Hello,

We supply walking aids from a catalogue to rehabilitation clinics, day-care centres and private users. Many of them can walk but tire quickly. We would like a two-leg, unpowered hip walking-assist exoskeleton, worn over clothes: it stores effort as the planted leg passes behind the body and gives it back as that leg swings forward. It bears no body weight, and there must be nothing to charge. We expect to sell 2,000 sets a year.

The help at each hip should come in three levels: 2.1, 2.8 and 3.4 N m before friction, with the leg 30 degrees behind the body. Standing upright, the wearer should feel only 0.6, 1.0 and 1.4 N m, and sitting, nothing. The hip must move freely from 30 degrees behind the body to at least 115 degrees of flexion. Wearers change the level themselves, by hand, and it must stay where they set it.

This size is for waists of 800 to 900 mm, hip-to-knee lengths of 400 to 420 mm and calves of 330 to 400 mm round. Our users sit in armchairs, so please stay under 460 mm across the hips, and let nothing reach more than 5 mm below the waist part in the groin. The set should weigh no more than 2.1 kg.

Clinics put these on many people in a day. Once a set has been delivered, staff must not be able to hang the right leg's assist on the left hip by mistake. If a hip catches on a door handle, a 150 N outward pull must leave nothing bent. We want one million strides from each leg, with sweat and light rain along the way.

Kind regards,
Product manager, walking aids

---

## What the torque figures ask for

The help must reach 3.4 N m at 30 degrees of extension, fall to 1.4 N m standing and vanish when sitting. At the lowest level the standing share is smaller still: 0.6 of 2.1 N m. The torque curve therefore decides the mechanism.

The forces further out are small:

- At the knee axis, 3.42 N m / 0.400 m = 8.6 N.
- At the waist, on two fixings 161 mm apart, 3.42 / 0.161 = 21 N, down in front and up behind.
- The hard case is the snag. All 150 N may land on one fixing.

## Main choices

| Choice | Option | At the brief's limits | Result |
|---|---|---|---|
| Hip spring | Torsion spring on the hip axis, slack at 30° flexion | 1.7 N m standing; pushes the leg down with 3.4 N m when seated at 90° | Out |
| | Cam with an even 8 mm rise over 60° | 280 N × 7.6 mm/rad = 2.1 N m at most; standing is 75 % of the peak | Out |
| | Cam with a dwell and a steepening rise | 3.4 N m peak, 1.4 standing, none seated | Chosen |
| Thigh link | Aluminium tube, 16 × 1.5 mm | 10 N sideways moves it 0.5 mm over 266 mm, so it fights the thigh | Out |
| | Aluminium strip, 25 × 3 mm, with a 6 mm slot | The same 10 N moves it about 20 mm | Chosen |
| Left and right | Mirrored housings | Two casting dies at 2,000 a year each | Out |
| | One housing, turned half round | One die at 4,000 a year; only cam and bracket are handed | Chosen |

The turned housing has a visible result: the right barrel leans 35 degrees forward and the left one 35 degrees back.

## Cam and spring

The cam is fixed to the waist side. The housing turns with the thigh and carries the spring and roller. The rise starts at 30 degrees of flexion and steepens over its first 45 degrees, then climbs at 12.2 mm per radian. Standing, the lift is only 2.1 of 8 mm. Beyond 30 degrees of flexion the roller rides on the dwell, so the spring gives no torque.

The spring is of 2.8 mm wire, 17 mm outside, with 12.5 active coils: 17.5 N/mm. Preloads of 2, 5 and 8 mm give:

- at full lift, 17.5 × (10, 13, 16) = 175, 228 and 280 N, so 2.1, 2.8 and 3.4 N m;
- standing, 17.5 × (4.1, 7.1, 10.1) N on 8.1 mm/rad, so 0.6, 1.0 and 1.4 N m.

## Keeping the roller straight

The cam lies in the flat housing and the spring in the barrel above it, 16.4 mm to one side. At 280 N this offset tips the roller carrier with 4.6 N m. An acetal liner beside the roller and an acetal sleeve round the guide's stem take it, at about 82 N each. The cam's slope adds a side push of 280 × 12.2 / 29 = about 120 N on the liner's wall, or about 1.9 MPa. The carrier and the guide slide on acetal, not on the casting.

The roller is a hardened 14 mm tyre on a needle bearing rated 1.2 kN. It sees 280 / cos 23° = 304 N.

At each end of travel a tooth on the cam lies flat on a milled lug in the housing, so the roller takes no stop load.

## Hip pivot

One 40 × 52 × 7 mm ball bearing carries the housing. Its bore leaves room for an axle with the cam's and bracket's screws in it. It bears about 18 N m of tilt, which is 38 N sideways at the strap, 468 mm below. Two pins pass through cam, axle and bracket and fix their timing.

## Setting the level

A knob on an M20 × 1.5 thread moves the spring's seat 3 mm per level, in two turns. A ball under its nose keeps it from winding the spring. Two sprung balls click into grooves each half turn and hold about 0.3 N m. Seated at the top level, the thread needs about 140 N × 9.5 mm × 0.2 = 0.27 N m more, so the rim takes about 34 N. A cross pin keeps the knob captive.

## Fit at waist, thigh and calf

The belt closes with hook and loop. Each Y bracket hangs on two spring clips that hook over the belt and slide along it. In a snag, one clip sees 150 N × 43 mm / 9 mm³ = 720 MPa at its bend, so it is hardened; C67S then yields only above 1,000 MPa. The bracket's arm, taken at its narrowest 28 mm, sees 150 × 88 / 42 = 314 MPa, which 7075-T6 holds, as it yields near 480 MPa.

A tape sewn to the belt runs through each rear clip. It lets the clip slide 26 mm each way but not leave its side.

With equal screw spacings, a unit taken off its clips would fit either hip. The screws therefore stand 13 mm apart in front and 9 mm behind. On the wrong hip front meets rear: the pairs differ by 4 mm, the 4.5 mm holes give an M4 pair 0.5 mm of play, and the second screw of each pair cannot go in.

Nothing in the belt's shape shows which side is the front. A printed label, 56 × 40 mm, is sewn on beside the closure. It marks the front and says that the cuffs are strapped on seated.

The rod slides 25 mm in the hip socket and is clamped by two screws. The knee is a free, hollow hinge. The cuff slides 25 mm along the lower arm.

## Pieces and processes at 2,000 sets

| Pieces | Material | Process, and what it asks |
|---|---|---|
| Hip housing | Aluminium A380 | Die cast with draft; barrel, pocket and lugs machined |
| Knee arms, knob grip | PA6-GF30 | Injection moulded, cored walls; the grip over its core |
| Cuff; hub cover | PA6; ABS | Injection moulded |
| Cams | 16MnCr5 | Laser cut, milled, case hardened |
| Roller, roller pin | 100Cr6 | Turned, hardened, ground |
| Roller carrier | Steel C45 | Milled |
| Disc, hip axle, cap, knob core, knee axle, nut | Aluminium 6061-T6 | Turned |
| Spring guide, spring seat | Stainless 303 | Turned |
| Liner; sleeve, bush; knee washer | Acetal | Milled; turned; laser cut |
| Springs | Spring steel | Coiled |
| Clips | Spring steel C67S | Stamped, formed, hardened and tempered |
| Y brackets; rod | Aluminium 7075-T6 | Laser cut and rolled; routed |
| Hip plate, cuff nut; knee plate | S235; aluminium 5052-H32 | Laser cut, tapped |
| Bearing keeper; spacer | DC01; aluminium 6061-T6 | Laser cut |
| Belt, bindings, patch, hook tabs; pads | Fabric; foam | Cut on a rule die |
| Keeper tape, shin strap | Fabric | Laser cut, which seals the edges |
| Belt label | Fabric | Printed, then laser cut |

Bearings, balls, screws, spring pins, and the cuff's steel washer and disc spring are bought. There are no cables or hoses.

## Assembly and service

1. Press bearing and axle into the inner disc, then pin and screw the cam on.
2. Fit sleeve, liner, carrier and guide into the housing, then close it with the disc.
3. Drop in the spring, screw in the knob and drive its retaining pin.
4. Join the knee, clamp the rod and add the cuff.
5. Screw on the bracket of the cam's side and glue its pad.
6. Check that the rod springs toward the bracket's front tip, the one with its holes 13 mm apart. This proves that cam and bracket are of the same side.
7. Slide the clips on the belt, thread and sew the keeper tapes, and screw the brackets to the clips.

A leg unit comes off by its four clip screws. That is slower than a quick release, but while they are in, each unit keeps to its own side of the belt.

## Verdict on each target

- **Torque, three levels:** met nominally, before friction. The thread's start is not timed to the clicks, so the middle level can lie 0.38 mm off, or 0.08 N m. The outer two can lie up to 0.75 mm off, or 0.16 N m, as their stops bar the next click. The thread must be timed to the grooves, or each stop set back half a click. Friction may keep about a fifth of the work; to be tested.
- **Nothing when sitting:** met; the roller is on the dwell.
- **Hip travel:** met forward, 130 degrees against 115. Backward it isn't assured: the rear stop lies right at 30 degrees, with nothing to spare, so tolerances can cut it short. The lugs must be milled back by as much.
- **Level set by hand, and held:** to be tested.
- **Waist 800 to 900 mm:** met; the belt closes on 780 to 990 mm. At 900 mm the rear clips need about 20 of their 26 mm.
- **Hip to knee:** met, 400 to 425 mm against 400 to 420. A shorter thigh needs a shorter rod.
- **Calf:** met, 310 to 430 mm against 330 to 400.
- **Width under 460 mm:** met at an 820 mm waist, 416 mm over the knobs. Not shown at 900 mm: about 455 mm if the belt keeps its depth, more if it flattens. To be measured on wearers; if it is too wide, the knobs must shrink.
- **Groin:** met; the front clip ends 2 mm below the belt, against 5.
- **Mass:** met by estimate, 1.75 to 1.84 kg against 2.1. Carbon rods would save about 26 g a side.
- **No swapped legs:** not met in full. A unit taken off the belt finds the screw spacings 4 mm out on the other hip, but one screw of each pair still goes in, so staff could hang it there on two. A key between tip and clip that bars the first screw too has still to be drawn. And worn back to front, the belt swaps the legs, pushes each one back as it swings forward and stops it at 30 degrees of flexion, so the wearer could fall. The label marks the front and has the cuffs strapped on seated, when a reversed set stops 60 degrees short of the thighs and cannot be fastened. Strapped on standing, against the label, it still goes on. A belt or closure that cannot be worn reversed has still to be worked out; the model has none.
- **150 N snag:** to be tested; clip and bracket hold by calculation.
- **One million strides:** to be tested. Liner wear is estimated at 0.02 to 0.04 mm.
- **Sweat and light rain:** to be tested. The hip has only its bearing's shields, which is the weak spot. It needs a bearing with rubber seals, and the blackened steel needs a coating that withstands sweat.
- **No power, no body weight, 2,000 a year:** met by the layout, which has only springs and ends at the shins, and by the processes; not costed.

design.py (build123d, millimetres) builds the pieces and their assembly, and ends with product, the parts list, where each made piece names the folder of its shop programs. Its other words: bodies: what moves as one, the first standing still; joins: how the copies of a body hold; cables: drawn only; order: each copy with the way it comes from, and how far; show: about six seconds of the product at work; stands: false if it is held, hung or bolted down; mounted: what a wall, door or bench holds; yearly: how many are made in a year; spec: the ratings, loads, sizes and flows of such a product. Part 1 of 3:

FILE: design.py
"""Passive hip walking-assist exoskeleton: two-leg set, size M, as worn standing.

A waist belt carries two leg units, each tied to its own side. At each hip a spring presses a roller on a cam that is fixed to the waist:
the spring is charged from 30 degrees of flexion, three quarters of its stroke behind the body, and swings the leg forward again.
At full extension it pushes with 175, 228 or 280 N, which on 12.2 mm of lift a radian is 2.1, 2.8 or 3.4 N m before friction;
standing it gives 0.6, 1.0 or 1.4 N m, and sitting nothing.
Pieces of a leg unit are drawn with x fore and aft, y up the leg, and z outboard from the hip housing's rim.
"""
import functools
from math import acos, asin, atan2, copysign, cos, degrees, hypot, radians, sin, tan

from build123d import *


# ---- The wearer
HIP_HALF_SPAN, HIP_HEIGHT = 166, 489.5
SPLAY = 4  # the rods run inward toward the knees
THIGH = 400
RIGHT, LEFT = 1, -1  # the way along a unit's x that is forward
HANDS = (RIGHT, LEFT)
HIP_EXTENSION, HIP_FLEXION = 30, 130

# ---- Screws: clearance hole, countersunk head, pitch
CLEARANCE = {3: 3.4, 4: 4.5, 5: 5.5}
SUNK_HEAD = {3: 6.72, 4: 8.96}
PITCH = {3: 0.5, 4: 0.7, 5: 0.8}
LEAD_IN, DRILL_POINT, SPRING_PIN_D, SET_SCREW_L = 0.3, 140, 3, 6
PRESS, METAL_PRESS, BEARING_PRESS = 0.06, 0.03, 0.01  # interference in moulded bores, reamed holes and bearing seats

# ---- Hip housing (y along the barrel)
HUB_R, HUB_T, HUB_WALL, HUB_EDGE = 42, 11, 3, 1.5
DRAFT, CORE_DRAFT = 1.5, 3
LEAN = 35  # of the barrel, off the line of the rod
BARREL_D, BARREL_Z, BARREL_TOP = 25, 21, 72
BORE_D, BORE_FLOOR, BORE_LEAD_IN = 18.5, -36.5, 0.5  # left as drilled
KNOB_THREAD, KNOB_PITCH, BARREL_THREAD_DEPTH = 20, 1.5, 16  # M20 x 1.5, its last three turns the tap's run-out
RETAINER_Y, RETAINER_GAP, RETAINER_L = 58, 0.25, 18  # a spring pin lies across the bore beside the knob's neck, held in both walls
CLICK_GROOVE_R, CLICK_DEPTH = 3, 0.6  # two grooves along the bore, for the knob's balls
STOCK = 0.8  # cast on the rim, and faced off
SOCKET_W, SOCKET_T, HIP_MOUTH = 34, 10.5, 80
NECK_W, NECK_T, NECK_END = 32, 9.3, 45.5
CAP_D, CAP_T, CAP_SEAT_Z, CAP_DIMPLE_D = 11, 1.6, 32.2, 4
TICK_W, TICK_DEPTH = 0.8, 0.4
WINDOW_W, WINDOW_START, WINDOW_Z, CORNER_R = 13, -22.5, 14.6, 2.6  # the carrier's way into the bore
RELIEF_W, RELIEF_Z = 7, 12.6  # trims the feather edges between the liner's pocket and the bore
LUG_R, LUG_W, LUG_FACE_Z = 24.5, 7.5, 7.2  # the two stop lugs: inner radius, width, height of the milled face
DISC_SCREW_R, DISC_SCREW_COUNT, DISC_BOSS_W, DISC_TAP_DEPTH, DISC_DRILL_DEPTH = 36.5, 5, 6.4, 7.5, 8.3  # M3
DISC_PIN_R, DISC_PIN_ANGLE, DISC_PIN_L, DISC_PIN_DEPTH = 35, 84, 8, 5  # one in each lug

# ---- Cam and roller
CAM_Z, CAM_T, CAM_BASE_R = 2.6, 4, 14
CAM_LIFT, CAM_RISE, CAM_BLEND, CAM_RUN_ON = 8, 60, 45, 3  # mm, then degrees
CAM_SCREW_R, CAM_PIN_R, CAM_PIN_ANGLE, CAM_PIN_L = 7.5, 10, 60, 18  # two spring pins time cam, axle and bracket
TOOTH_R, TOOTH_W, TOOTH_ROOT = 30, 12, 4.5  # the stop tooth: reach, width, root radius
ROLLER_D, ROLLER_PLAY = 14, 0.1
NEEDLE_BORE, NEEDLE_OD, NEEDLE_W, NEEDLE_D, NEEDLE_WALL = 6, 10, 6, 1.5, 0.5  # drawn cup needle bearing HK0606
ROLLER_PIN_END_D, ROLLER_PIN_END_L, ROLLER_PIN_HEAD_D, ROLLER_PIN_HEAD_T = 5, 3.3, 9, 0.8
DWELL_R = CAM_BASE_R + ROLLER_D / 2

# ---- Inner disc, bearing and axle
DISC_R, DISC_RIM_Z, DISC_PAD_R, DISC_CONE_R, DISC_EDGE = 41, -4, 28, 32.5, 0.6
BEARING_BORE, BEARING_RACE, BEARING_D, BEARING_W = 40, 43.6, 52, 7  # bearing 6808-2Z: 1.7 kN axial, about 18 N m of tilt
KEEPER_T, DISC_LIP_T, DISC_LIP_D = 1, 1, 49.2  # the outer ring lies between keeper and lip
AXLE_FLANGE_D, AXLE_FLANGE_T, SPACER_T = 43, 0.8, 1.5  # the inner ring lies between flange and spacer
COVER_HALF, COVER_T, COVER_Z, COVER_PLAY = 29, 1.3, -7.5, 0.1  # the hub cover: degrees each side of the barrel, wall, inboard edge
AXLE_BOSS_D, SPIGOT_D, SPIGOT_L, BRACKET_SCREW_R = 25, 9, 2.5, 15.5

# ---- Spring, guide, carrier and their acetal bearings
# At 280 N the cam presses the carrier's shoe on a wall of the liner with 122 N, and the spring's offset presses it on the roof,
# and the stem on the sleeve, with 82 N: 1.9, 0.5 and 1.6 MPa.
SPRING_WIRE, SPRING_D, SPRING_COILS, SPRING_FREE = 2.8, 17, 12.5, 62.5  # 17.5 N/mm
SPRING_SEAT_Y, SLIDE_SPARE, SLIDE_PLAY = -12.5, 0.5, 0.1  # the seat with the roller on the dwell
PILOT_D, PILOT_L = 11.2, 3
GUIDE_FLANGE_D, GUIDE_FLANGE_T, STEM_D, STEM_L, STEM_PLAY = 16.5, 1.5, 6, 24, 0.03
CARRIER_W, CARRIER_Z, CARRIER_T, CARRIER_ROOT = 12, 7.2, 3.5, 1.5
SHOE_W, SHOE_NOSE, SHOE_HEEL, SHOE_BLEND, SHOE_CORNER = 16, 8, 12, 9, 1  # the carrier's wide end, which never leaves the liner
EYE_L, EYE_WALL = 6, 2
SLEEVE_D, SLEEVE_BORE, SLEEVE_GROOVE_D, SLEEVE_GROOVE_W = 18.4, 6.05, 13, 4.2
LINER_START, LINER_WEB, LINER_WALL, LINER_H, LINER_PLAY, LINER_LEAD_IN = 3.5, 1.2, 2.2, 4.7, 0.06, 0.2
SEAT_T, SEAT_L, SEAT_STUB_D, SEAT_BORE, BALL_D = 1.2, 7.5, 8, 5.1, 5  # the knob's nose stands on a ball in the seat

# ---- Knob (z up the barrel, from the face that stops on the barrel's end); drawn at level 2
LEVEL_STEP = 3  # two turns: 2, 5 and 8 mm of preload
KNOB_D, KNOB_TOP, KNOB_SKIRT, KNOB_BORE, KNOB_EDGE = 34, 4.5, 10.5, 26, 3
CROWN_D, CROWN_H = 32.4, 4  # the smooth cap over the ribs
KNOB_RIBS, FLUTE_R, FLUTE_DEPTH, DISH_D, DISH_DEPTH = 40, 0.9, 0.5, 24, 0.5
CORE_HEAD_D, CORE_HEAD_T = 29, 2.5
CORE_RELIEF_D, CORE_RELIEF_L, CORE_THREAD_END = 17.7, 2.5, -12
CORE_CREST_D, CORE_THREAD_UNDER = 19.92, 0.15  # as cut: hard anodising gives the flanks 0.05 back, and the thread ends in the middle of 6g
CORE_NECK_D, CORE_COLLAR_D, CORE_COLLAR_T, CORE_NOSE_L, CORE_DIMPLE_D, SEAT_GAP = 11.5, 18.2, 7, 3, 3, 0.3
CLICK_BALL_D, CLICK_BORE = 4, 4.1  # two balls in a hole across the collar: four clicks to a level, each holding 0.3 N m
CLICK_WIRE, CLICK_SPRING_D, CLICK_COILS, CLICK_FREE = 0.65, 3.8, 7, 14.5  # 8.3 N/mm: 16 N in the grooves, 26 between them

# ---- Rod
ROD_L, ROD_W, ROD_T, ROD_Z = 350, 25, 3, 4.2
ROD_SLOT_L, ROD_SLOT_W = 220, 6
ROD_PLAY, ROD_PINCH = 0.2, 0.2  # a socket is so much wider, and so much shallower, than the rod
ROD_END = 19.3  # above the knee axis
HIP_ROD_SCREWS, HIP_SCREW_SINK = (-61, -73), 0.3
LENGTH_SETTING = 25  # hip to knee 400 to 425; a shorter thigh takes a shorter rod
KNEE_ROD_SCREWS = [(0, 45), (-5, 27), (5, 27)]
PLATE_T, HIP_PLATE_GAP = 4, 0.5  # the hip plate ends so far off the keeper's rim

# ---- Knee (origin on its axis)
KNEE_R, RING_T, KNEE_MOUTH, KNEE_SHOULDER = 19, 10, 54, 13.5
KNEE_STEP = 1  # the socket stands so much proud of its ring
MOULD_DRAFT, MOULD_EDGE = 1, 0.8
KNEE_BORE, KNEE_SEAT_D, KNEE_JOURNAL_D, KNEE_FLANGE_D, KNEE_FLANGE_T = 22, 26, 25.9, 30, 1.5
KNEE_THREAD, KNEE_PITCH, KNEE_RELIEF_D, KNEE_RELIEF_L = 25, 0.75, 24, 1.2  # M25 x 0.75
KNEE_CREST_D, KNEE_THREAD_ROOM = 24.97, 0.06  # as cut: the axle's flanks so much under, the nut's so much over; anodising takes 0.02 of each
KNEE_WASHER_T, KNEE_PLAY = 1, 0.2
NUT_D, NUT_T, NUT_HOLE_D, NUT_HOLE_R, NUT_HOLE_DEPTH, NUT_HOLES = 32.5, 4.8, 1.6, 14.4, 2.5, 4
BUSH_D, BUSH_BORE, BUSH_FLANGE_T, NUT_RECESS_D = 28.4, 26, 1, 33.2
CORING_RS, CORING_HALF, CORING_DEPTH, CORING_CORNER = (15, 17.6), 70, 5, 0.5  # two curved pockets in the upper ring, degrees each side
ARM_W, ARM_L, ARM_SLOT_W, ARM_RECESS_W, ARM_RECESS_DEPTH = 28, 52, 5.5, 15.4, 4.3
CUFF_SETTING = 25
KEY_W, KEY_L, KEY_H, KEY_Y = 5.35, 6, 2, -8.5
POCKET_DEPTH, POCKET_W, ARM_WALL = 7, 2, 2.6

# ---- Cuff (origin on its screw) and strap
CUFF_T, CUFF_R, CUFF_ARC, CUFF_STANDOFF, CUFF_TILT = 2.5, 56, 36, 6, 12
CUFF_HALF_W, CUFF_CROWN, CUFF_WING_TOP, CUFF_WING_FOOT, CUFF_WAIST = 45, 25, 17, -42, -15
CUFF_SLOT_X, CUFF_SLOT_W, CUFF_SLOT_TOP, CUFF_SLOT_FOOT = 36.6, 4.2, 6, -31.5
CUFF_BOSS_L = 38
CUFF_NUT_L, CUFF_NUT_W, CUFF_NUT_PLAY, CUFF_FLOOR = 22, 12, 0.3, 2.8  # a tapped plate under the pad
CUFF_WASHER, DISC_SPRING = (5.3, 15, 1), (5.2, 10, 0.5)  # ISO 7093; DIN 2093, pressed flat
CUFF_PAD_T, CUFF_PAD_H, CUFF_PAD_ARC = 3, 32, 28
STRAP_W, STRAP_T, STRAP_Y, STRAP_GAP = 25, 1.5, -16.5, 0.25
STRAP_BAR, STRAP_KINK_R, STRAP_KINK, STRAP_SEAM = 9, 14, 46, 9
STRAP_FRONT_END, STRAP_BACK_END = 100, 170  # degrees round the shin from the cuff; let out, the two tails span girths of 310 to 430
STRAP_TAB_T, STRAP_TAB_SEAM, STRAP_TAB_FREE, STRAP_TAB_CORNER = 1, 14, 38, 3  # degrees under the tail, and beyond it

# ---- Y bracket (in the flat), clips and belt
BRACKET_T, BRACKET_R, ARM_ROOT_W, ARM_TIP_W = 3, 41, 38, 28
ARM_ELBOW, TIP, TIP_OVERHANG = 82, (104, 106), 11
TIP_SCREW_PITCH = {-1: 13, 1: 9}  # front and rear tip: they differ, so that a leg unit does not fit the other hip's clips
CURL_R, CURL_WAY, CURL_START, CURL_ANGLE = 50, 20, 30, 30  # first roll of each arm: toward the waist
WRAP_R, WRAP_START = 42, 45  # second roll: lays the tip upright on the belt
CLIP_TURN = 35  # of the belt at a clip, from its direction at the front
BRACKET_HOLE_D, PIN_CLEARANCE = SPIGOT_D + 0.3, SPRING_PIN_D + 0.3
HIP_PAD_D, HIP_PAD_T, HIP_PAD_HOLE_D = 58, 3, 9
CLIP_W, CLIP_T, CLIP_GAP, CLIP_OUTER_L, CLIP_INNER_L = 24, 1.5, 5, 55, 78  # hardened: springs back from an outward pull of 180 N
CLIP_BEND_R, CLIP_LEDGE, CLIP_TONGUE, CLIP_TONGUE_R, CLIP_COLLAR_H = 2.5, 1.5, 11, 10, 1.4
CLIP_HOOK, CLIP_PRESET = 3, 2  # the front clip's ledge; degrees by which a free clip's legs close
CLIP_EYE_W, CLIP_EYE_L, CLIP_EYE_X = 10, 40, 10  # in the inner leg
TAPE_H, TAPE_T, TAPE_FLANK, TAPE_BACK, TAPE_KINK_R, TAPE_KINK = 15, 0.6, 30, 12, 3, 30  # the keeper tape; flank, back and kink in degrees
CLIP_BITE = 0.3  # of the outer leg into the binding; the inner leg takes the rest of the squeeze
BELT_H, BELT_T, BELT_HALF_SPAN, BELT_SEAT = 80, 5, 145, 34
BELT_NOSE, BELT_FLAT, BELT_CORNER = 10, 12, 10  # the outer end: degrees past the middle, its straight, its corners
BINDING_H, BINDING_T = 10, 1
STITCH_PITCH, STITCH_W, THREAD_D, SEAM_INSET = 3, 6, 0.6, 2.5  # the zigzag on the bindings, and the tab's seam
HOOK_T, HOOK_ARC = 2, 20  # degrees
TAB_H, TAB_T, TAB_HOLD, TAB_CORNER, TAB_KINK_R, TAB_KINK = 58, 1.5, 8, 6, 5, 45  # hold and kink in degrees
LABEL_H, LABEL_T, LABEL_START, LABEL_ARC = 40, 0.5, 3, 20  # start, past the belt's middle, and arc in degrees


# ---------------------------------------------------------------- places and curves
def unit(hand):
    """A leg unit's frame. The left unit is the right one turned half round, so its barrel leans back."""
    upright = Location(Plane((0, 0, 0), x_dir=(0, 1, 0), z_dir=(1, 0, 0)))
    return Pos(0, 0, HIP_HEIGHT) * Rot(0, 0, 90 + 90 * hand) * Pos(HIP_HALF_SPAN, 0, 0) * Rot(0, SPLAY, 0) * upright


def turned(place, vector):
    return (place * Pos(vector)).position - place.position


def polar(radius, angle):
    """A point so many degrees anticlockwise from +y."""
    return -radius * sin(radians(angle)), radius * cos(radians(angle))


def cam_law(angle):
    """Lift, and lift per radian, so many degrees into the rise: a blend, then an even climb."""
    slope = CAM_LIFT / (CAM_RISE - CAM_BLEND / 2)
    if angle < CAM_BLEND:
        return slope * angle**2 / (2 * CAM_BLEND), degrees(slope * angle / CAM_BLEND)
    return slope * (angle - CAM_BLEND / 2), degrees(slope)


def cam_point(angle):
    """Where the roller touches the right cam, so many degrees into the rise."""
    lift, slope = cam_law(angle)
    centre = Rot(0, 0, RISE_START - angle) * Pos(0, DWELL_R + lift)
    return (centre * Rot(0, 0, degrees(atan2(slope, DWELL_R + lift))) * Pos(0, -ROLLER_D / 2)).position


def point_depth(diameter):
    """How far a drill's point reaches beyond that diameter."""
    return diameter / 2 / tan(radians(DRILL_POINT / 2))


def roll(way, start, radius, angle):
    """Where the flat beyond a rolled zone goes. The zone begins at start along way, and turns toward -z."""
    arc = Pos(start, 0, -radius) * Rot(0, angle, 0) * Pos(-start - radius * radians(angle), 0, radius)
    return Rot(0, 0, way) * arc * Rot(0, 0, -way)


def stations(path):
    """Frames along a strip's middle line. A step is a length, or (radius, degrees to the left)."""
    at, found = Location(), []
    for step in path:
        if isinstance(step, tuple):
            side = copysign(step[0], step[1])
            found.append([at * Pos(0, side) * Rot(0, 0, step[1] * part) * Pos(0, -side) for part in (0, 0.5, 1)])
        else:
            found.append([at, at * Pos(step, 0)])
        at = found[-1][-1]
    return found


def end_of(path):
    return stations(path)[-1][-1]


def step_length(step):
    return step[0] * radians(abs(step[1])) if isinstance(step, tuple) else step


def every(path, pitch):
    """Frames at an even pitch along a path."""
    at, along = Location(), pitch
    for step in path:
        while along < step_length(step):
            yield at * end_of([(step[0], step[1] * along / step_length(step)) if isinstance(step, tuple) else along])
            along += pitch
        at, along = at * end_of([step]), along - step_length(step)


def beside(path, offset):
    """The path that runs so far to the right of another."""
    return [(step[0] + offset * copysign(1, step[1]), step[1]) if isinstance(step, tuple) else step for step in path]


def strip_section(path, thickness):
    """The edge view of a bent strip."""
    with BuildSketch() as section:
        with BuildLine():
            for side in (thickness / 2, -thickness / 2):
                for frames in stations(path):
                    points = [(frame * Pos(0, side)).position for frame in frames]
                    (ThreePointArc if len(points) == 3 else Line)(*points)
            for frame in (Location(), end_of(path)):
                Line(*((frame * Pos(0, side)).position for side in (thickness / 2, -thickness / 2)))
        make_face()
    return section.sketch


def sector(inner, outer, half):
    """Part of a ring, so many degrees each side of +y."""
    with BuildSketch() as outline:
        with BuildLine():
            for radius in (inner, outer):
                ThreePointArc(polar(radius, -half), (0, radius), polar(radius, half))
            for angle in (-half, half):
                Line(polar(inner, angle), polar(outer, angle))
        make_face()
    return outline.sketch


def jog(offset, radius, angle):
    """The steps that carry a strip so far to the left."""
    slope = (abs(offset) - 2 * radius * (1 - cos(radians(angle)))) / sin(radians(angle))
    return [(radius, copysign(angle, offset)), slope, (radius, -copysign(angle, offset))]


def merge(offset, radius, angle):
    """A strip runs so far to the right of a path that goes from straight to a left-hand arc: where it must begin to turn, and its own arc, to meet that arc."""
    return -offset / tan(radians(angle / 2)), (radius + offset / (1 - cos(radians(angle))), angle)


def lathe_section(profile):
    """The half section of a round piece, from its (radius, z) corners."""
    with BuildSketch(Plane.XZ) as section:
        Polygon(*profile, align=None)
    return section.sketch


RISE_START = CAM_RISE - HIP_EXTENSION  # degrees of flexion
LIFT = cam_law(RISE_START)[0]  # standing
TOOTH_SWING = (HIP_FLEXION + HIP_EXTENSION) / 2  # each side of the barrel's closed end, so that one housing serves both legs
TOOTH_ANGLE = 180 + TOOTH_SWING - HIP_EXTENSION  # of the right cam, standing
CAM_SCREWS = [polar(CAM_SCREW_R, 120 * k) for k in range(3)]
CAM_PINS = [polar(CAM_PIN_R, way * CAM_PIN_ANGLE) for way in (1, -1)]
BRACKET_SCREWS = [polar(BRACKET_SCREW_R, 120 * k) for k in range(3)]
DISC_ANGLES = [LEAN + 360 * k / DISC_SCREW_COUNT for k in range(DISC_SCREW_COUNT)]
DISC_SCREWS = [polar(DISC_SCREW_R, angle) for angle in DISC_ANGLES]
DISC_PINS = [polar(DISC_PIN_R, way * DISC_PIN_ANGLE) for way in (1, -1)]
BEARING_Z = -KEEPER_T - BEARING_W
DISC_PAD_Z, AXLE_FACE_Z = BEARING_Z - DISC_LIP_T, BEARING_Z - SPACER_T
ROLLER_Z = CARRIER_Z - ROLLER_PLAY - NEEDLE_W
EYE_Y = SPRING_SEAT_Y - GUIDE_FLANGE_T - DWELL_R  # its face toward the spring; the carrier's origin is the roller's axis
EYE_TOP = BARREL_Z + STEM_D / 2 + EYE_WALL
SLEEVE_L = DWELL_R + EYE_Y - EYE_L - SLIDE_SPARE - BORE_FLOOR
SLEEVE_Y = BORE_FLOOR + SLEEVE_L / 2
SLEEVE_SCREW = (0, SLEEVE_Y, HUB_T - HUB_WALL)
LINER_END, LINER_Z = DWELL_R + CAM_LIFT + SHOE_NOSE + SLIDE_SPARE, CARRIER_Z + CARRIER_T + LINER_PLAY / 2 + LINER_WEB
LINER_W = SHOE_W + LINER_PLAY + 2 * LINER_WALL
KNOB_Y, LEVEL_TURN = BARREL_TOP + LEVEL_STEP, 360 * LEVEL_STEP / KNOB_PITCH
RETAINER_Z = BARREL_Z - (CORE_NECK_D + SPRING_PIN_D) / 2 - RETAINER_GAP
CORE_TIP_Z = RETAINER_Y - SPRING_PIN_D / 2 - KNOB_Y - LEVEL_STEP - CORE_COLLAR_T
CLICK_Z, CLICK_X = CORE_TIP_Z + CORE_COLLAR_T / 2, BORE_D / 2 + CLICK_DEPTH - CLICK_BALL_D / 2  # a ball's centre
CLICK_GROOVE_X, CLICK_GROOVE_END = BORE_D / 2 + CLICK_DEPTH - CLICK_GROOVE_R, BARREL_TOP + CLICK_Z - CLICK_BORE / 2
CLICK_FITTED = 2 * CLICK_X - CLICK_BALL_D * cos(asin((CLICK_SPRING_D - 2 * CLICK_WIRE) / CLICK_BALL_D))  # the balls nest in its ends
SEAT_Z = CORE_TIP_Z - SEAT_GAP - SEAT_T
BALL_RISE = BALL_D / 2 / sin(radians(DRILL_POINT / 2))  # of its centre over the point of a drilled cone
BALL_Z = CORE_TIP_Z - CORE_NOSE_L + point_depth(CORE_DIMPLE_D) - BALL_RISE
SPRING_FITTED = KNOB_Y + SEAT_Z - SPRING_SEAT_Y - LIFT
BARREL = Location(Plane((0, 0, BARREL_Z), x_dir=(1, 0, 0), z_dir=(0, 1, 0)))  # in the housing
SOCKET = Rot(0, 0, LEAN)  # in the housing
UPPER_TOP = SOCKET_T - KNEE_STEP  # the upper knee ring's outboard face
LOWER_TOP = -KNEE_PLAY  # the lower knee arm's outboard face
LOWER_BACK = LOWER_TOP - RING_T
NUT_SEAT_Z = LOWER_BACK + KNEE_PLAY + NUT_T
BUSH_FLANGE_Z = NUT_SEAT_Z + KNEE_PLAY
UPPER_PARTING, LOWER_PARTING = ROD_Z + ROD_PINCH, BUSH_FLANGE_Z + BUSH_FLANGE_T
SHELL = Pos(0, 0, -CUFF_STANDOFF - CUFF_T / 2) * Rot(-90 - CUFF_TILT, 0, 0)  # in the cuff: y toward the shin, z up it

BRACKET = Pos(0, 0, AXLE_FACE_Z - BRACKET_T / 2)  # its middle plane, in the unit
CURL = (CURL_WAY, CURL_START, CURL_R, CURL_ANGLE)
_facing = turned((unit(LEFT) * roll(*CURL)).inverse(), (sin(radians(CLIP_TURN)), cos(radians(CLIP_TURN)), 0))
WRAP = (degrees(atan2(_facing.Y, _facing.X)), WRAP_START, WRAP_R, degrees(acos(_facing.Z)))
_up = turned((unit(LEFT) * roll(*CURL) * roll(*WRAP)).inverse(), (0, 0, 1))
TIP_FLAT = Pos(*TIP) * Rot(0, 0, degrees(atan2(-_up.X, _up.Y)))  # in the flat: x level, y upright as worn
TIP_SCREWS = {end: [(0, -pitch / 2), (0, pitch / 2)] for end, pitch in TIP_SCREW_PITCH.items()}
_belt_middle = Pos(0, 0, -BRACKET_T / 2 - CLIP_T + CLIP_BITE - BINDING_T - BELT_T / 2)
CLIP_AT = (unit(LEFT) * BRACKET * roll(*CURL) * roll(*WRAP) * TIP_FLAT * _belt_middle).position

# The belt: from its outer end, round the waist, and in under itself as far as the left flank.
# It slides through the clips, and with 70 mm of lap left spans girths of 780 to 990.
_sin, _cos = sin(radians(CLIP_TURN)), cos(radians(CLIP_TURN))
FRONT_R = (CLIP_AT.X - BELT_SEAT / 2 * _cos) / _sin
SIDE_R = (BELT_HALF_SPAN - CLIP_AT.X - BELT_SEAT / 2 * _cos) / (1 - _sin)
SIDE_FLAT = 2 * (CLIP_AT.Y - BELT_SEAT / 2 * _sin - SIDE_R * _cos)
BELT_HALF_DEPTH = CLIP_AT.Y + BELT_SEAT / 2 * _sin + FRONT_R * (1 - _cos)
LAP_STEP, BINDING_LIFT = BELT_T + HOOK_T, (BELT_T + BINDING_T) / 2
TUCK = CLIP_TURN - BELT_NOSE
TUCK_R = FRONT_R - LAP_STEP / (1 - cos(radians(TUCK)))
TUCK_FLAT = (FRONT_R - TUCK_R) * sin(radians(TUCK))
_front = (FRONT_R, BELT_NOSE + CLIP_TURN)
_flank = [BELT_SEAT, (SIDE_R, 90 - CLIP_TURN), SIDE_FLAT, (SIDE_R, 90 - CLIP_TURN), BELT_SEAT]
BELT_PATH = [BELT_FLAT, _front, *_flank, (FRONT_R, 2 * CLIP_TURN), *_flank,
             (TUCK_R, TUCK), TUCK_FLAT, *beside([_front, *_flank[:2], BELT_FLAT], -LAP_STEP)]
BINDING_PATH = beside([BELT_FLAT - BELT_CORNER, *BELT_PATH[1:]], BINDING_LIFT)
HOOK_PATH = beside([BELT_FLAT, (FRONT_R, HOOK_ARC), 2], -LAP_STEP / 2)
BELT = Pos(0, -BELT_HALF_DEPTH, CLIP_AT.Z) * end_of([BELT_FLAT, (FRONT_R, BELT_NOSE)]).inverse()
BINDINGS = [BELT * Pos(BELT_CORNER, -BINDING_LIFT, way * (BELT_H - BINDING_H) / 2) for way in (1, -1)]
# The tab: hooked on the inner lap, stepped up to the outer lap's end, and sewn on there.
TAB_LIFT = (BELT_T + TAB_T) / 2
_step = jog(-LAP_STEP, TAB_KINK_R, TAB_KINK)
_hooked = [TAB_CORNER + 1, (TUCK_R + TAB_LIFT, TAB_HOLD), TUCK_FLAT - BELT_FLAT - end_of(_step).position.X, *_step]
TAB_PATH = [*_hooked, BELT_FLAT, (FRONT_R + TAB_LIFT, BELT_NOSE), 2]
TAB = BELT * Pos(0, -TAB_LIFT) * end_of(_hooked).inverse()
# The label: sewn on the outer lap, beside the tab.
LABEL_LIFT = (BELT_T + LABEL_T) / 2
LABEL = BELT * end_of([BELT_FLAT, (FRONT_R, BELT_NOSE + LABEL_START)]) * Pos(0, -LABEL_LIFT)
# A clip: up the belt's outside, over its top, down its inside, and out under its lower edge. Only the rear one has a tongue.
_bend = CLIP_BEND_R + CLIP_T / 2
_hook = [CLIP_OUTER_L, ((CLIP_GAP + CLIP_T) / 2, 180), CLIP_INNER_L, (_bend, 90)]
CLIP_PATH, FRONT_CLIP_PATH = [*_hook, CLIP_LEDGE, (_bend, -90), CLIP_TONGUE], [*_hook, CLIP_HOOK]
CLIP_SCREW_X = CLIP_OUTER_L - BELT_H / 2
CLIP_LIFT = BINDING_T - CLIP_BITE + (BELT_T + CLIP_T) / 2  # of the outer leg, off the belt's middle
# The keeper tape: sewn inside the belt at both ends, and threaded through the rear clip's eye between them. The clip slides 26 mm each way on it.
_inside, _leg_middle = (BELT_T + TAPE_T) / 2, CLIP_GAP + CLIP_T - CLIP_LIFT
_under, _over = (_leg_middle + way * (CLIP_T + TAPE_T) / 2 for way in (-1, 1))
_through = jog(_over - _under, TAPE_KINK_R, TAPE_KINK)
_seat = (BELT_SEAT - end_of(_through).position.X) / 2
(_early, _flank_arc), (_late, _back_arc) = merge(_inside - _under, SIDE_R - _inside, TAPE_FLANK), merge(_inside - _over, FRONT_R - _inside, TAPE_BACK)
TAPE_PATH = [2, _flank_arc, _seat + _early, *_through, _seat + _late, _back_arc, 2]
TAPE = Pos(_seat - BELT_SEAT / 2, _under) * end_of(TAPE_PATH[:3]).inverse()  # from the belt's middle at the clip: x toward the back, y toward the wearer

# The strap: round the shin, out through both slots, and folded back; a hook tab under each tail grips its loop face.
FOLD_R = CUFF_T / 2 + STRAP_GAP + STRAP_T / 2
WING = end_of([(CUFF_R, CUFF_ARC)])
FOLD = WING * Pos((CUFF_SLOT_X + CUFF_SLOT_W / 2 - WING.position.X) / cos(radians(CUFF_ARC)), 0)
_leg = [STRAP_BAR, (STRAP_KINK_R, STRAP_KINK), STRAP_SEAM]
LOOP_START = FOLD * Pos(0, FOLD_R) * end_of(_leg)
LOOP_FROM = CUFF_ARC + STRAP_KINK
LOOP_R = LOOP_START.position.X / sin(radians(LOOP_FROM))
PLY = STRAP_T + STRAP_TAB_T
_tighter = (2 * FOLD_R - PLY) / (1 - cos(radians(STRAP_KINK)))
_tail = [STRAP_BAR, (STRAP_KINK_R + 2 * FOLD_R - _tighter, -STRAP_KINK), STRAP_SEAM + _tighter * sin(radians(STRAP_KINK))]
_front_tail, _back_tail = ([*_tail, (LOOP_R + PLY, LOOP_FROM - end), 2] for end in (STRAP_FRONT_END, STRAP_BACK_END))
STRAP_PATH = [*_front_tail[::-1], (FOLD_R, -180), *_leg, (LOOP_R, 2 * (180 - LOOP_FROM)), *_leg[::-1], (FOLD_R, -180), *_back_tail]
STRAP = FOLD * Pos(0, -FOLD_R) * Rot(0, 0, 180) * end_of(_front_tail[::-1]).inverse()
STRAP_TAB_PATH = [STRAP_TAB_CORNER + 1, (LOOP_R + PLY / 2, STRAP_TAB_FREE + STRAP_TAB_SEAM), 2]
STRAP_TABS = [Rot(0, flip, 0) * LOOP_START * end_of([(LOOP_R, 360 - end - STRAP_TAB_FREE - LOOP_FROM)]) * Pos(-STRAP_TAB_PATH[0], -PLY / 2)
              for flip, end in ((180, STRAP_FRONT_END), (0, STRAP_BACK_END))]
CUFF_PAD_R = CUFF_R - (CUFF_T + CUFF_PAD_T) / 2
CUFF_PAD_PATH = [CUFF_PAD_T, (CUFF_PAD_R, 2 * CUFF_PAD_ARC), CUFF_PAD_T]
CUFF_PAD = Pos(0, CUFF_R - CUFF_PAD_R, 2) * end_of([CUFF_PAD_T, (CUFF_PAD_R, CUFF_PAD_ARC)]).inverse()


# ---------------------------------------------------------------- waist
def make_band(path, thickness, height, corner):
    """A curved strip whose first end has round corners."""
    with BuildPart() as band:
        extrude(strip_section(path, thickness), height / 2, both=True)
        fillet([edge for edge in band.edges().filter_by(Axis.Y) if hypot(edge.center().X, edge.center().Y) < 1e-6], corner)
    return band.part


def make_belt():
    """Foam, faced with loop fabric that the hook patch and the tab grip anywhere."""
    return make_band(BELT_PATH, BELT_T, BELT_H, BELT_CORNER)


def make_belt_binding():
    with BuildPart() as binding:
        extrude(strip_section(BINDING_PATH, BINDING_T), BINDING_H / 2, both=True)
    return binding.part


def make_hook_patch():
    with BuildPart() as patch:  # between the laps
        extrude(strip_section(HOOK_PATH, HOOK_T), TAB_H / 2, both=True)
    return patch.part


def make_belt_tab():
    return make_band(TAB_PATH, TAB_T, TAB_H, TAB_CORNER)


def make_belt_label():
    """Its print marks the belt's front, and says that the cuffs are strapped on seated."""
    with BuildPart() as label:
        extrude(strip_section([(FRONT_R + LABEL_LIFT, LABEL_ARC)], LABEL_T), LABEL_H / 2, both=True)
    return label.part


def make_keeper_tape():
    """Keeps a rear clip on its own side of the belt, so that a leg unit cannot be hung on the other hip."""
    with BuildPart() as tape:
        extrude(strip_section(TAPE_PATH, TAPE_T), TAPE_H / 2, both=True)
    return tape.part


def make_clip(path, end):
    """Hooks over the belt and pinches it, with a ledge under its lower edge. x runs up the outer leg."""
    screws = [(CLIP_SCREW_X + y, 0) for _, y in TIP_SCREWS[end]]
    with BuildPart() as clip:
        extrude(strip_section(path, CLIP_T), CLIP_W / 2, both=True)
        fillet(clip.edges().filter_by(Axis.Y).filter_by_position(Axis.X, -0.1, 0.1), CLIP_W / 4)
        with BuildSketch(Plane.XZ.offset(-CLIP_GAP)):
            with Locations((CLIP_EYE_X, 0)):
                SlotOverall(CLIP_EYE_L, CLIP_EYE_W)
        extrude(amount=-2 * CLIP_T, mode=Mode.SUBTRACT)
        with BuildSketch(Plane.XZ.offset(-CLIP_T / 2)):  # drawn collars
            with Locations(*screws):
                Circle((4 + CLIP_T) / 2)
        extrude(amount=-CLIP_COLLAR_H)
        with Locations(Plane.XZ), Locations(*screws):
            Hole(4 / 2, CLIP_T / 2 + CLIP_COLLAR_H)  # M4
    return clip.part


def make_belt_clip():
    """The rear clip; its ledge takes the upward half of the spring's torque."""
    hook = make_clip(CLIP_PATH, 1)
    with BuildPart() as clip:
        add(hook)
        fillet(clip.edges().filter_by(Axis.Y).group_by(Axis.X)[0], CLIP_TONGUE_R)
    return clip.part


def make_front_belt_clip():
    """Ends at its ledge, so that nothing stands in the groin."""
    hook = make_clip(FRONT_CLIP_PATH, -1)
    with BuildPart() as clip:
        add(hook)
        fillet(clip.edges().filter_by(Axis.X).filter_by_position(Axis.X, -CLIP_INNER_L, 0).group_by(Axis.Y)[0], CLIP_BEND_R)
    return clip.part


@functools.cache
def bracket_half():
    """The blank's +x half."""
    elbow = TIP_FLAT * Pos(ARM_ELBOW - TIP[0], 0)
    rise = degrees(atan2(elbow.position.Y, elbow.position.X))
    mitre = ARM_TIP_W / 2 * tan(radians(rise / 2))
    inner, outer = ((elbow * Pos(way * mitre, -way * ARM_TIP_W / 2)).position for way in (1, -1))
    ends = [(TIP_FLAT * Pos(TIP_OVERHANG, way * ARM_TIP_W / 2)).position for way in (-1, 1)]
    roots = [(Rot(0, 0, rise) * Pos(0, way * ARM_ROOT_W / 2)).position for way in (-1, 1)]
    with BuildSketch() as blank:
        Polygon(roots[0], inner, *ends, outer, roots[1], align=None)
        for corner, radius in ((inner, 28), (outer, 46), (ends[0], 8), (ends[1], 8)):
            fillet(blank.vertices().sort_by_distance(corner)[0], radius)
        Circle(BRACKET_R)
        mirror(about=Plane.YZ)
        fillet([v for v in blank.vertices() if abs(hypot(v.X, v.Y) - BRACKET_R) < 1e-4 and abs(v.X) > BRACKET_R / 2 and v.Y > 1], 25)
        fillet([v for v in blank.vertices() if abs(hypot(v.X, v.Y) - BRACKET_R) < 1e-4 and 1 < abs(v.X) < BRACKET_R / 2], 8)
        split(bisect_by=Plane.YZ, keep=Keep.TOP)
    return blank.sketch.face()


def across(way, distance):
    """The plane that stands square on the flat, so far along a way."""
    return Plane(Rot(0, 0, way) * Pos(distance, 0) * Rot(0, 90, 0))


def rolled_zone(flat, way, start, radius, angle, count=13):
    """The sheet within one roll, lofted through its cross sections."""
    sections = []
    for part in (k / (count - 1) for k in range(count)):
        line = Rot(0, 0, way) * Pos(start + radius * radians(angle * part), 0)
        chord = flat.intersect(line * Edge.make_line((0, -200), (0, 200))).edges()[0]
        corners = [chord @ end + Vector(0, 0, side * BRACKET_T / 2) for end, side in ((0, -1), (1, -1), (1, 1), (0, 1))]
        sections.append(roll(way, start, radius, angle * part) * Wire.make_polygon(corners))
    return Solid.make_loft(sections)


def in_bracket(holes):
    """The axle's holes as they lie in the bracket."""
    return [(Rot(0, 0, -LEAN) * Pos(hole)).position for hole in holes]


@functools.cache
def bracket_side(end):
    """The rolled +x half, with the screw holes of a front tip (end = -1) or a rear one (1)."""
    half = bracket_half()
    ends = [(way, start + radius * radians(angle)) for way, start, radius, angle in (CURL, WRAP)]
    root = half.split(across(*CURL[:2]), Keep.BOTTOM)
    arm = half.split(across(*ends[0]), Keep.TOP)
    middle, tip = arm.split(across(*WRAP[:2]), Keep.BOTTOM), arm.split(across(*ends[1]), Keep.TOP)
    tip_place = roll(*CURL) * roll(*WRAP)
    with BuildPart() as side:
        for face in (root, roll(*CURL) * middle, tip_place * tip):
            extrude(face, BRACKET_T / 2, both=True)
        add([rolled_zone(half, *CURL), roll(*CURL) * rolled_zone(arm, *WRAP)])
        with BuildSketch(Plane(tip_place * TIP_FLAT)):
            with Locations(*TIP_SCREWS[end]):
                Circle(CLEARANCE[4] / 2)
        extrude(amount=BRACKET_T, both=True, mode=Mode.SUBTRACT)
    return side.part


def make_bracket(hand):
    """Handed only by the screw holes in its tips."""
    plus, minus = bracket_side(-hand), bracket_side(hand)
    with BuildPart() as bracket:
        add(plus)
        mirror(minus, Plane.YZ)
        Hole(BRACKET_HOLE_D / 2, BRACKET_T)
        with Locations(*in_bracket(BRACKET_SCREWS)):
            Hole(CLEARANCE[4] / 2, BRACKET_T)
        with Locations(*in_bracket(CAM_PINS)):
            Hole(PIN_CLEARANCE / 2, BRACKET_T)
    return bracket.part


def make_right_y_bracket():
    return make_bracket(RIGHT)


def make_left_y_bracket():
    return make_bracket(LEFT)


def make_hip_pad():
    with BuildPart() as pad:
        with BuildSketch():
            Circle(HIP_PAD_D / 2)
            with Locations(*in_bracket(BRACKET_SCREWS)):
                Circle(HIP_PAD_HOLE_D / 2, mode=Mode.SUBTRACT)
        extrude(amount=HIP_PAD_T)
    return pad.part


# ---------------------------------------------------------------- hip, waist side (y up the barrel, standing)
def axle_profile():
    spigot, journal, flange, boss, c = SPIGOT_D / 2, (BEARING_BORE + BEARING_PRESS) / 2, AXLE_FLANGE_D / 2, AXLE_BOSS_D / 2, LEAD_IN
    end, top = AXLE_FACE_Z - SPIGOT_L, AXLE_FLANGE_T - KEEPER_T
    return [(0, end), (spigot - c, end), (spigot, end + c), (spigot, AXLE_FACE_Z), (journal - c, AXLE_FACE_Z), (journal, AXLE_FACE_Z + c),
            (journal, -KEEPER_T), (flange, -KEEPER_T), (flange, top), (boss, top), (boss, CAM_Z), (0, CAM_Z)]


def make_hip_axle():
    """Carries the bracket on one end, the cam on the other and the bearing between them."""
    with BuildPart() as axle:
        revolve(lathe_section(axle_profile()).faces(), Axis.Z)
        with Locations(*CAM_SCREWS, *BRACKET_SCREWS):
            Hole(4 / 2)  # M4
        with Locations(*CAM_PINS):
            Hole(SPRING_PIN_D / 2)
    return axle.part


def make_bearing_spacer():
    return make_ring(BEARING_BORE + SLIDE_PLAY, AXLE_FLANGE_D, SPACER_T)


@functools.cache
def cam_outline():
    """The right cam: a low dwell, the rise, which runs on past the roller's reach, and the stop tooth."""
    flank = [cam_point(angle) for angle in range(0, CAM_RISE + CAM_RUN_ON + 1, CAM_RUN_ON)]
    tooth = Rot(0, 0, TOOTH_ANGLE)
    heel, toe = ((tooth * Pos(way * TOOTH_W / 2, CAM_BASE_R * cos(asin(TOOTH_W / 2 / CAM_BASE_R)))).position for way in (1, -1))
    back = toe + turned(tooth, (0, TOOTH_ROOT, 0))
    tips = [(tooth * Pos(way * TOOTH_W / 2, TOOTH_R * cos(asin(TOOTH_W / 2 / TOOTH_R)))).position for way in (1, -1)]
    with BuildSketch() as outline:
        with BuildLine():
            ThreePointArc(heel, polar(CAM_BASE_R, HIP_FLEXION), flank[0])
            Spline(*flank)
            Polyline(flank[-1], back, tips[1])
            ThreePointArc(tips[1], polar(TOOTH_R, TOOTH_ANGLE), tips[0])
            Line(tips[0], heel)
        make_face()
        for corner, radius in ((heel, TOOTH_ROOT), (back, TOOTH_ROOT), (flank[-1], 1), (tips[0], 0.6), (tips[1], 0.6)):
            fillet(outline.vertices().sort_by_distance(corner)[0], radius)
    return outline.sketch


def make_right_cam():
    """Pins and countersinks let it on one way only; it and the bracket are the only handed pieces of a leg unit."""
    with BuildPart() as cam:
        extrude(cam_outline(), CAM_T, dir=(0, 0, 1))
        with Locations(*[(x, y, CAM_T) for x, y in CAM_SCREWS]):
            CounterSinkHole(CLEARANCE[4] / 2, SUNK_HEAD[4] / 2, counter_sink_angle=90)
        with Locations(*CAM_PINS):
            Hole(SPRING_PIN_D / 2)
    return cam.part


def make_left_cam():
    right = make_right_cam()
    with BuildPart() as cam:
        mirror(right, Plane.YZ)
    return cam.part


# ---------------------------------------------------------------- hip, thigh side (y up the barrel)
def disc_profile():
    seat, lip, top = (BEARING_D - BEARING_PRESS) / 2, DISC_LIP_D / 2, -KEEPER_T
    return [(lip, DISC_PAD_Z), (lip, BEARING_Z), (seat, BEARING_Z), (seat, top - LEAD_IN), (seat + LEAD_IN, top), (DISC_R, top),
            (DISC_R, DISC_RIM_Z + DISC_EDGE), (DISC_R - DISC_EDGE, DISC_RIM_Z), (DISC_CONE_R, DISC_RIM_Z), (DISC_PAD_R, DISC_PAD_Z)]


def make_inner_disc():
    """Shuts the housing and seats the hip bearing."""
    with BuildPart() as disc:
        revolve(lathe_section(disc_profile()).faces(), Axis.Z)
        with Locations(*[Pos(x, y, DISC_RIM_Z) * Rot(180, 0, 0) for x, y in DISC_SCREWS]):
            CounterSinkHole(CLEARANCE[3] / 2, SUNK_HEAD[3] / 2, counter_sink_angle=90)
        with Locations(*DISC_PINS):
            Hole(SPRING_PIN_D / 2)
    return disc.part


def make_bearing_keeper():
    """Lies between disc and housing; its edge is the dark seam of the hub."""
    with BuildPart() as keeper:
        with BuildSketch():
            Circle(DISC_R)
            Circle(DISC_LIP_D / 2, mode=Mode.SUBTRACT)
            with Locations(*DISC_SCREWS, *DISC_PINS):
                Circle(CLEARANCE[3] / 2, mode=Mode.SUBTRACT)
        extrude(amount=KEEPER_T)
    return keeper.part


def cover_profile():
    inside, outside, seat = DISC_R + COVER_PLAY, DISC_R + COVER_PLAY + COVER_T, DISC_RIM_Z - COVER_T
    above, below = (abs(z - DISC_RIM_Z) * tan(radians(MOULD_DRAFT)) for z in (-KEEPER_T, COVER_Z))
    return [(inside + above, -KEEPER_T), (outside - above, -KEEPER_T), (outside, DISC_RIM_Z), (outside - below, COVER_Z), (inside + below, COVER_Z), (inside, seat),
            (DISC_CONE_R + 1, seat), (DISC_CONE_R + 1, DISC_RIM_Z), (inside, DISC_RIM_Z)]


def make_hub_cover():
    """Lies over the disc's rim under the barrel, and keeps a shirt's hem out of the gap beside the bracket."""
    with BuildPart() as cover:
        revolve((Rot(0, 0, 90 - COVER_HALF) * lathe_section(cover_profile())).faces(), Axis.Z, 2 * COVER_HALF)
    return cover.part


def saddle_section():
    """The barrel where it lies on the hub: half round, with drafted flanks down to the parting."""
    r, foot = BARREL_D / 2, BARREL_D / 2 + (BARREL_Z + STOCK) * tan(radians(DRAFT))
    with BuildSketch(Plane.XZ) as section:
        with BuildLine():
            Polyline((r, BARREL_Z), (foot, -STOCK), (-foot, -STOCK), (-r, BARREL_Z))
            ThreePointArc((-r, BARREL_Z), (0, BARREL_Z + r), (r, BARREL_Z))
        make_face()
    return section.sketch


@functools.cache
def housing_skin():
    """Hub, rod socket and barrel as one solid."""
    parting, high = Plane.XY.offset(-STOCK), BARREL_Z + BARREL_D
    lean = high * tan(radians(DRAFT))
    with BuildPart() as barrel:
        extrude(saddle_section(), HUB_R + 2, both=True)
        with BuildSketch(Plane.YZ):
            Polygon((-HUB_R - 0.5, -STOCK), (HUB_R + 0.5, -STOCK), (HUB_R + 0.5 + lean, high), (lean - HUB_R - 0.5, high), align=None)
        extrude(amount=BARREL_D, both=True, mode=Mode.INTERSECT)
        chamfer(barrel.faces().sort_by(Axis.Y)[0].edges().sort_by(Axis.Z)[1:], 1.2)
        with BuildSketch(Plane(BARREL).offset(HUB_R - 2)):
            Circle(BARREL_D / 2)
        extrude(amount=BARREL_TOP - HUB_R + 2)
    with BuildPart() as skin:
        with BuildSketch(parting):
            Circle(HUB_R)
        extrude(amount=HUB_T + STOCK, taper=DRAFT)
        fillet(skin.edges().sort_by(Axis.Z)[-1], HUB_EDGE)
        with BuildSketch(Plane(SOCKET).offset(-STOCK)):
            with Locations((0, -(NECK_END + HIP_MOUTH) / 2)):
                RectangleRounded(SOCKET_W, HIP_MOUTH - NECK_END, 1.5)
        extrude(amount=SOCKET_T + STOCK, taper=DRAFT)
        fillet(skin.faces().filter_by_position(Axis.Z, SOCKET_T - 0.01, SOCKET_T + 0.01).filter_by(Plane.XY).edges(), 1)
        with BuildSketch(Plane(SOCKET).offset(-STOCK)):
            with Locations((0, -HUB_R)):
                Rectangle(NECK_W, 16)
        extrude(amount=NECK_T + STOCK, taper=DRAFT)
        add(barrel.part)
        fillet([edge for edge in skin.edges().filter_by(Axis.Y) if abs(edge.center().Z - HUB_T) < 1e-4], 1)
    return skin.part


def by_lug(way, beyond, along):
    """A place beside the tooth where that meets a stop: so far beyond its flank, and so far out along it."""
    return Rot(0, 0, way * (180 - TOOTH_SWING)) * Pos(way * (TOOTH_W / 2 + beyond), along)

@functools.cache
def housing_room():
    """What the inboard die half forms: the cam's room with its stop lugs and screw bosses, and the rod's channel."""
    deep, floor, wall = HUB_T - HUB_WALL, ROD_Z + ROD_T, HUB_R - HUB_WALL + 0.2
    with BuildSketch() as ribs:
        with Locations(*[by_lug(way, (LUG_W - STOCK) / 2, HUB_R * 2 / 3) for way in (1, -1)]):
            Rectangle(LUG_W, HUB_R * 2 / 3)
        Circle(LUG_R, mode=Mode.SUBTRACT)
        with Locations(*[Rot(0, 0, angle) * Pos(0, DISC_SCREW_R + HUB_WALL) for angle in DISC_ANGLES]):
            SlotCenterToCenter(2 * HUB_WALL, DISC_BOSS_W, rotation=90)
    with BuildPart() as room:
        with BuildSketch(Plane.XY.offset(-STOCK)) as plan:
            Circle(wall)
            add(ribs.sketch, mode=Mode.SUBTRACT)
            fillet([v for v in plan.vertices() if abs(hypot(v.X, v.Y) - wall) < 1e-4 and abs(v.Y) > 1e-4], 1.5)
            fillet([v for v in plan.vertices() if abs(hypot(v.X, v.Y) - LUG_R) < 1e-4], 0.5)
        extrude(amount=deep + STOCK)
        draft(room.faces().filter_by(Plane.XY, reverse=True), Plane.XY.offset(-STOCK), CORE_DRAFT)
        fillet(room.faces().sort_by(Axis.Z)[-1].edges(), 0.8)
        with BuildSketch(Plane(SOCKET).offset(-STOCK)):
            with Locations((0, -HIP_MOUTH - 10)):
                Rectangle(ROD_W + ROD_PLAY + 2 * (floor + STOCK) * tan(radians(DRAFT)), HIP_MOUTH - 20, align=(Align.CENTER, Align.MIN))
        extrude(amount=floor + STOCK, taper=DRAFT)
    return room.part


@functools.cache
def housing_casting():
    """The die casting, less the core of its barrel."""
    crown = BARREL_Z + BARREL_D / 2
    with BuildPart() as casting:
        add(housing_skin())
        add(housing_room(), mode=Mode.SUBTRACT)
        with Locations(*[SOCKET * Pos(0, y, SOCKET_T) for y in HIP_ROD_SCREWS]):
            CounterSinkHole(CLEARANCE[4] / 2, SUNK_HEAD[4] / 2 + HIP_SCREW_SINK, counter_sink_angle=90)
        with BuildSketch(Plane.XY.offset(CAP_SEAT_Z)):
            Circle(CAP_D / 2 + 0.1)
        extrude(amount=CAP_T, taper=-CORE_DRAFT, mode=Mode.SUBTRACT)
        with BuildSketch(Plane.XY.offset(crown - TICK_DEPTH)):  # a level is set at the click where the knob's skirt meets its tick
            with Locations((0, KNOB_Y - KNOB_SKIRT - TICK_W / 2)), GridLocations(0, LEVEL_STEP, 1, 3):
                Rectangle(BARREL_D / 2, TICK_W)
        extrude(amount=1, mode=Mode.SUBTRACT)
    return casting.part


def recess(width, start, end, corner=CORNER_R):
    """A milled outline under the barrel, between two places along it."""
    with BuildSketch() as outline:
        with Locations((0, (start + end) / 2)):
            RectangleRounded(width, end - start, corner)
    return outline.sketch


def recesses():
    """The carrier's window, the liner's pocket and its relief, each with the height of its roof."""
    return [(recess(WINDOW_W, WINDOW_START, LINER_START + CORNER_R), WINDOW_Z), (recess(LINER_W + LINER_PLAY, LINER_START, LINER_END), LINER_Z),
            (recess(RELIEF_W, LINER_START - CORNER_R, LINER_END), RELIEF_Z)]


def lug_cut(way):
    """Squares a lug's face, so that the tooth lies flat on it."""
    with BuildSketch() as outline:
        with Locations(by_lug(way, -CORNER_R, (LUG_R + TOOTH_R) / 2 - 1)):
            SlotCenterToCenter(TOOTH_R - LUG_R + 2, 2 * CORNER_R, rotation=90)
    return outline.sketch


def make_hip_housing():
    r, thread, thread_end = BORE_D / 2, KNOB_THREAD / 2, BARREL_TOP - BARREL_THREAD_DEPTH
    bore = [(0, BORE_FLOOR - point_depth(BORE_D)), (r, BORE_FLOOR), (r, thread_end), (thread, thread_end),
            (thread, BARREL_TOP - BORE_LEAD_IN), (thread + 2 * BORE_LEAD_IN, BARREL_TOP + BORE_LEAD_IN), (0, BARREL_TOP + BORE_LEAD_IN)]
    with BuildPart() as housing:
        add(housing_casting())
        split(bisect_by=Plane.XY, keep=Keep.TOP)
        revolve((BARREL * lathe_section(bore)).faces(), Axis(BARREL.position, (0, 1, 0)), mode=Mode.SUBTRACT)
        for outline, roof in recesses():
            extrude(outline, roof, mode=Mode.SUBTRACT)
        for way in (1, -1):
            extrude(lug_cut(way), LUG_FACE_Z, mode=Mode.SUBTRACT)
        with Locations(*[Pos(at) * Rot(180, 0, 0) for at in DISC_SCREWS]):
            add(blind_thread(3, DISC_TAP_DEPTH, DISC_DRILL_DEPTH), mode=Mode.SUBTRACT)
        with Locations(*[Pos(at) * Rot(180, 0, 0) for at in DISC_PINS]):
            add(blind_hole(SPRING_PIN_D, DISC_PIN_DEPTH), mode=Mode.SUBTRACT)
        with BuildSketch():
            with Locations(SLEEVE_SCREW[:2]):
                Circle(4 / 2)  # M4
        extrude(amount=BARREL_Z, mode=Mode.SUBTRACT)
        with BuildSketch(Plane(BARREL).offset(CLICK_GROOVE_END)):
            with GridLocations(2 * CLICK_GROOVE_X, 0, 2, 1):
                Circle(CLICK_GROOVE_R)
        extrude(amount=BARREL_TOP - CLICK_GROOVE_END, mode=Mode.SUBTRACT)
        with BuildSketch(Plane.YZ):
            with Locations((RETAINER_Y, RETAINER_Z)):
                Circle(SPRING_PIN_D / 2)
        extrude(amount=BARREL_D, both=True, mode=Mode.SUBTRACT)
    return housing.part


def blind_hole(diameter, depth):
    """A drilled hole down from z = 0, with its drill's point."""
    with BuildPart() as hole:
        revolve(lathe_section([(0, 0), (diameter / 2, 0), (diameter / 2, -depth), (0, -depth - point_depth(diameter))]).faces(), Axis.Z)
    return hole.part


def blind_thread(size, tapped, drilled):
    core = blind_hole(size - PITCH[size], drilled)
    with BuildPart() as hole:
        add(core)
        Cylinder(size / 2, tapped, align=(Align.CENTER, Align.CENTER, Align.MAX))
    return hole.part


def sleeve_profile():
    bore, r, groove, half, land, c = SLEEVE_BORE / 2, SLEEVE_D / 2, SLEEVE_GROOVE_D / 2, SLEEVE_L / 2, SLEEVE_GROOVE_W / 2, BORE_LEAD_IN
    top = [(bore, half - c), (bore + c, half), (r - c, half), (r, half - c), (r, land), (groove, land)]
    return [*top, *((radius, -z) for radius, z in top[::-1])]


def make_stem_sleeve():
    """Floats at the bore's end, either way round, kept by a flush set screw that stands clear of its groove's floor."""
    with BuildPart() as sleeve:
        revolve(lathe_section(sleeve_profile()).faces(), Axis.Z)
    return sleeve.part


def liner_outline():
    return recess(LINER_W, LINER_START + SLIDE_PLAY / 2, LINER_END - SLIDE_PLAY / 2)


def make_nose_liner():
    """The channel that the carrier's shoe runs in, right beside the roller; the housing's pocket backs its walls and its roof."""
    outline, half, lead = liner_outline(), (SHOE_W + LINER_PLAY) / 2, LINER_LEAD_IN
    side = [(half, -LINER_WEB), (half, lead - LINER_H), (half + lead, -LINER_H)]
    with BuildPart() as liner:
        extrude(outline, -LINER_H)
        with BuildSketch(Plane.XZ):
            Polygon(*side, *[(-x, z) for x, z in side[::-1]], align=None)
        extrude(amount=LINER_END, both=True, mode=Mode.SUBTRACT)
    return liner.part


def guide_profile():
    stem, flange, pilot, c = (STEM_D - STEM_PLAY) / 2, GUIDE_FLANGE_D / 2, PILOT_D / 2, BORE_LEAD_IN
    tail = -GUIDE_FLANGE_T - STEM_L
    return [(0, tail), (stem - c, tail), (stem, tail + c), (stem, -GUIDE_FLANGE_T), (flange, -GUIDE_FLANGE_T), (flange, 0),
            (pilot, 0), (pilot, PILOT_L - c), (pilot - c, PILOT_L), (0, PILOT_L)]


def make_spring_guide():
    """Round, so it needs no clocking: its stem drops through the carrier's eye into the sleeve, and the spring keeps it there."""
    with BuildPart() as guide:
        revolve(lathe_section(guide_profile()).faces(), Axis.Z)
    return guide.part


@functools.cache
def carrier_outline():
    """The bar, blended out to the shoe."""
    step, reach = (SHOE_W - CARRIER_W) / 2, SHOE_BLEND + SHOE_CORNER
    turn = acos(1 - step / reach)
    heel, tail = SHOE_CORNER * tan(turn / 2) - SHOE_HEEL, EYE_Y - EYE_L
    neck = heel - step / tan(turn) - 2 * SHOE_CORNER * tan(turn / 2)
    side = [(SHOE_W / 2, SHOE_NOSE), (SHOE_W / 2, heel), (CARRIER_W / 2, neck), (CARRIER_W / 2, tail)]
    with BuildSketch() as outline:
        Polygon(*side[::-1], *[(-x, y) for x, y in side], align=None)
        for y, radius in ((neck, SHOE_BLEND), (heel, SHOE_CORNER), (SHOE_NOSE, SHOE_CORNER), (tail, SHOE_CORNER)):
            fillet([v for v in outline.vertices() if abs(v.Y - y) < 1e-6], radius)
    return outline.sketch


def make_roller_carrier():
    """A bar with the roller under its shoe, and at its tail an eye that reaches up to the spring's axis."""
    outline, back = carrier_outline(), CARRIER_Z + CARRIER_T
    with BuildPart() as carrier:
        extrude(Pos(0, 0, CARRIER_Z) * outline, EYE_TOP - CARRIER_Z)
        with BuildSketch(Plane.YZ):
            with Locations((EYE_Y, back)):
                RectangleRounded(-2 * EYE_Y, EYE_TOP, CARRIER_ROOT, align=Align.MIN)
        extrude(amount=SHOE_W, both=True, mode=Mode.SUBTRACT)
        with Locations(Pos(0, 0, CARRIER_Z) * Rot(180, 0, 0)):
            CounterSinkHole(ROLLER_PIN_END_D / 2, ROLLER_PIN_END_D / 2 + LEAD_IN / 2, counter_sink_angle=90)
        with Locations(BARREL * Pos(0, 0, EYE_Y)):
            CounterSinkHole(STEM_D / 2, STEM_D / 2 + BORE_LEAD_IN, EYE_L, counter_sink_angle=90)
    return carrier.part


def roller_pin_profile():
    """From the shoulder that seats on the carrier."""
    end, journal, head, c = (ROLLER_PIN_END_D + METAL_PRESS) / 2, NEEDLE_BORE / 2, ROLLER_PIN_HEAD_D / 2, LEAD_IN
    under = -NEEDLE_W - 2 * ROLLER_PLAY
    return [(0, ROLLER_PIN_END_L), (end - c, ROLLER_PIN_END_L), (end, ROLLER_PIN_END_L - c), (end, 0), (journal, 0), (journal, under),
            (head, under), (head, under - ROLLER_PIN_HEAD_T), (0, under - ROLLER_PIN_HEAD_T)]
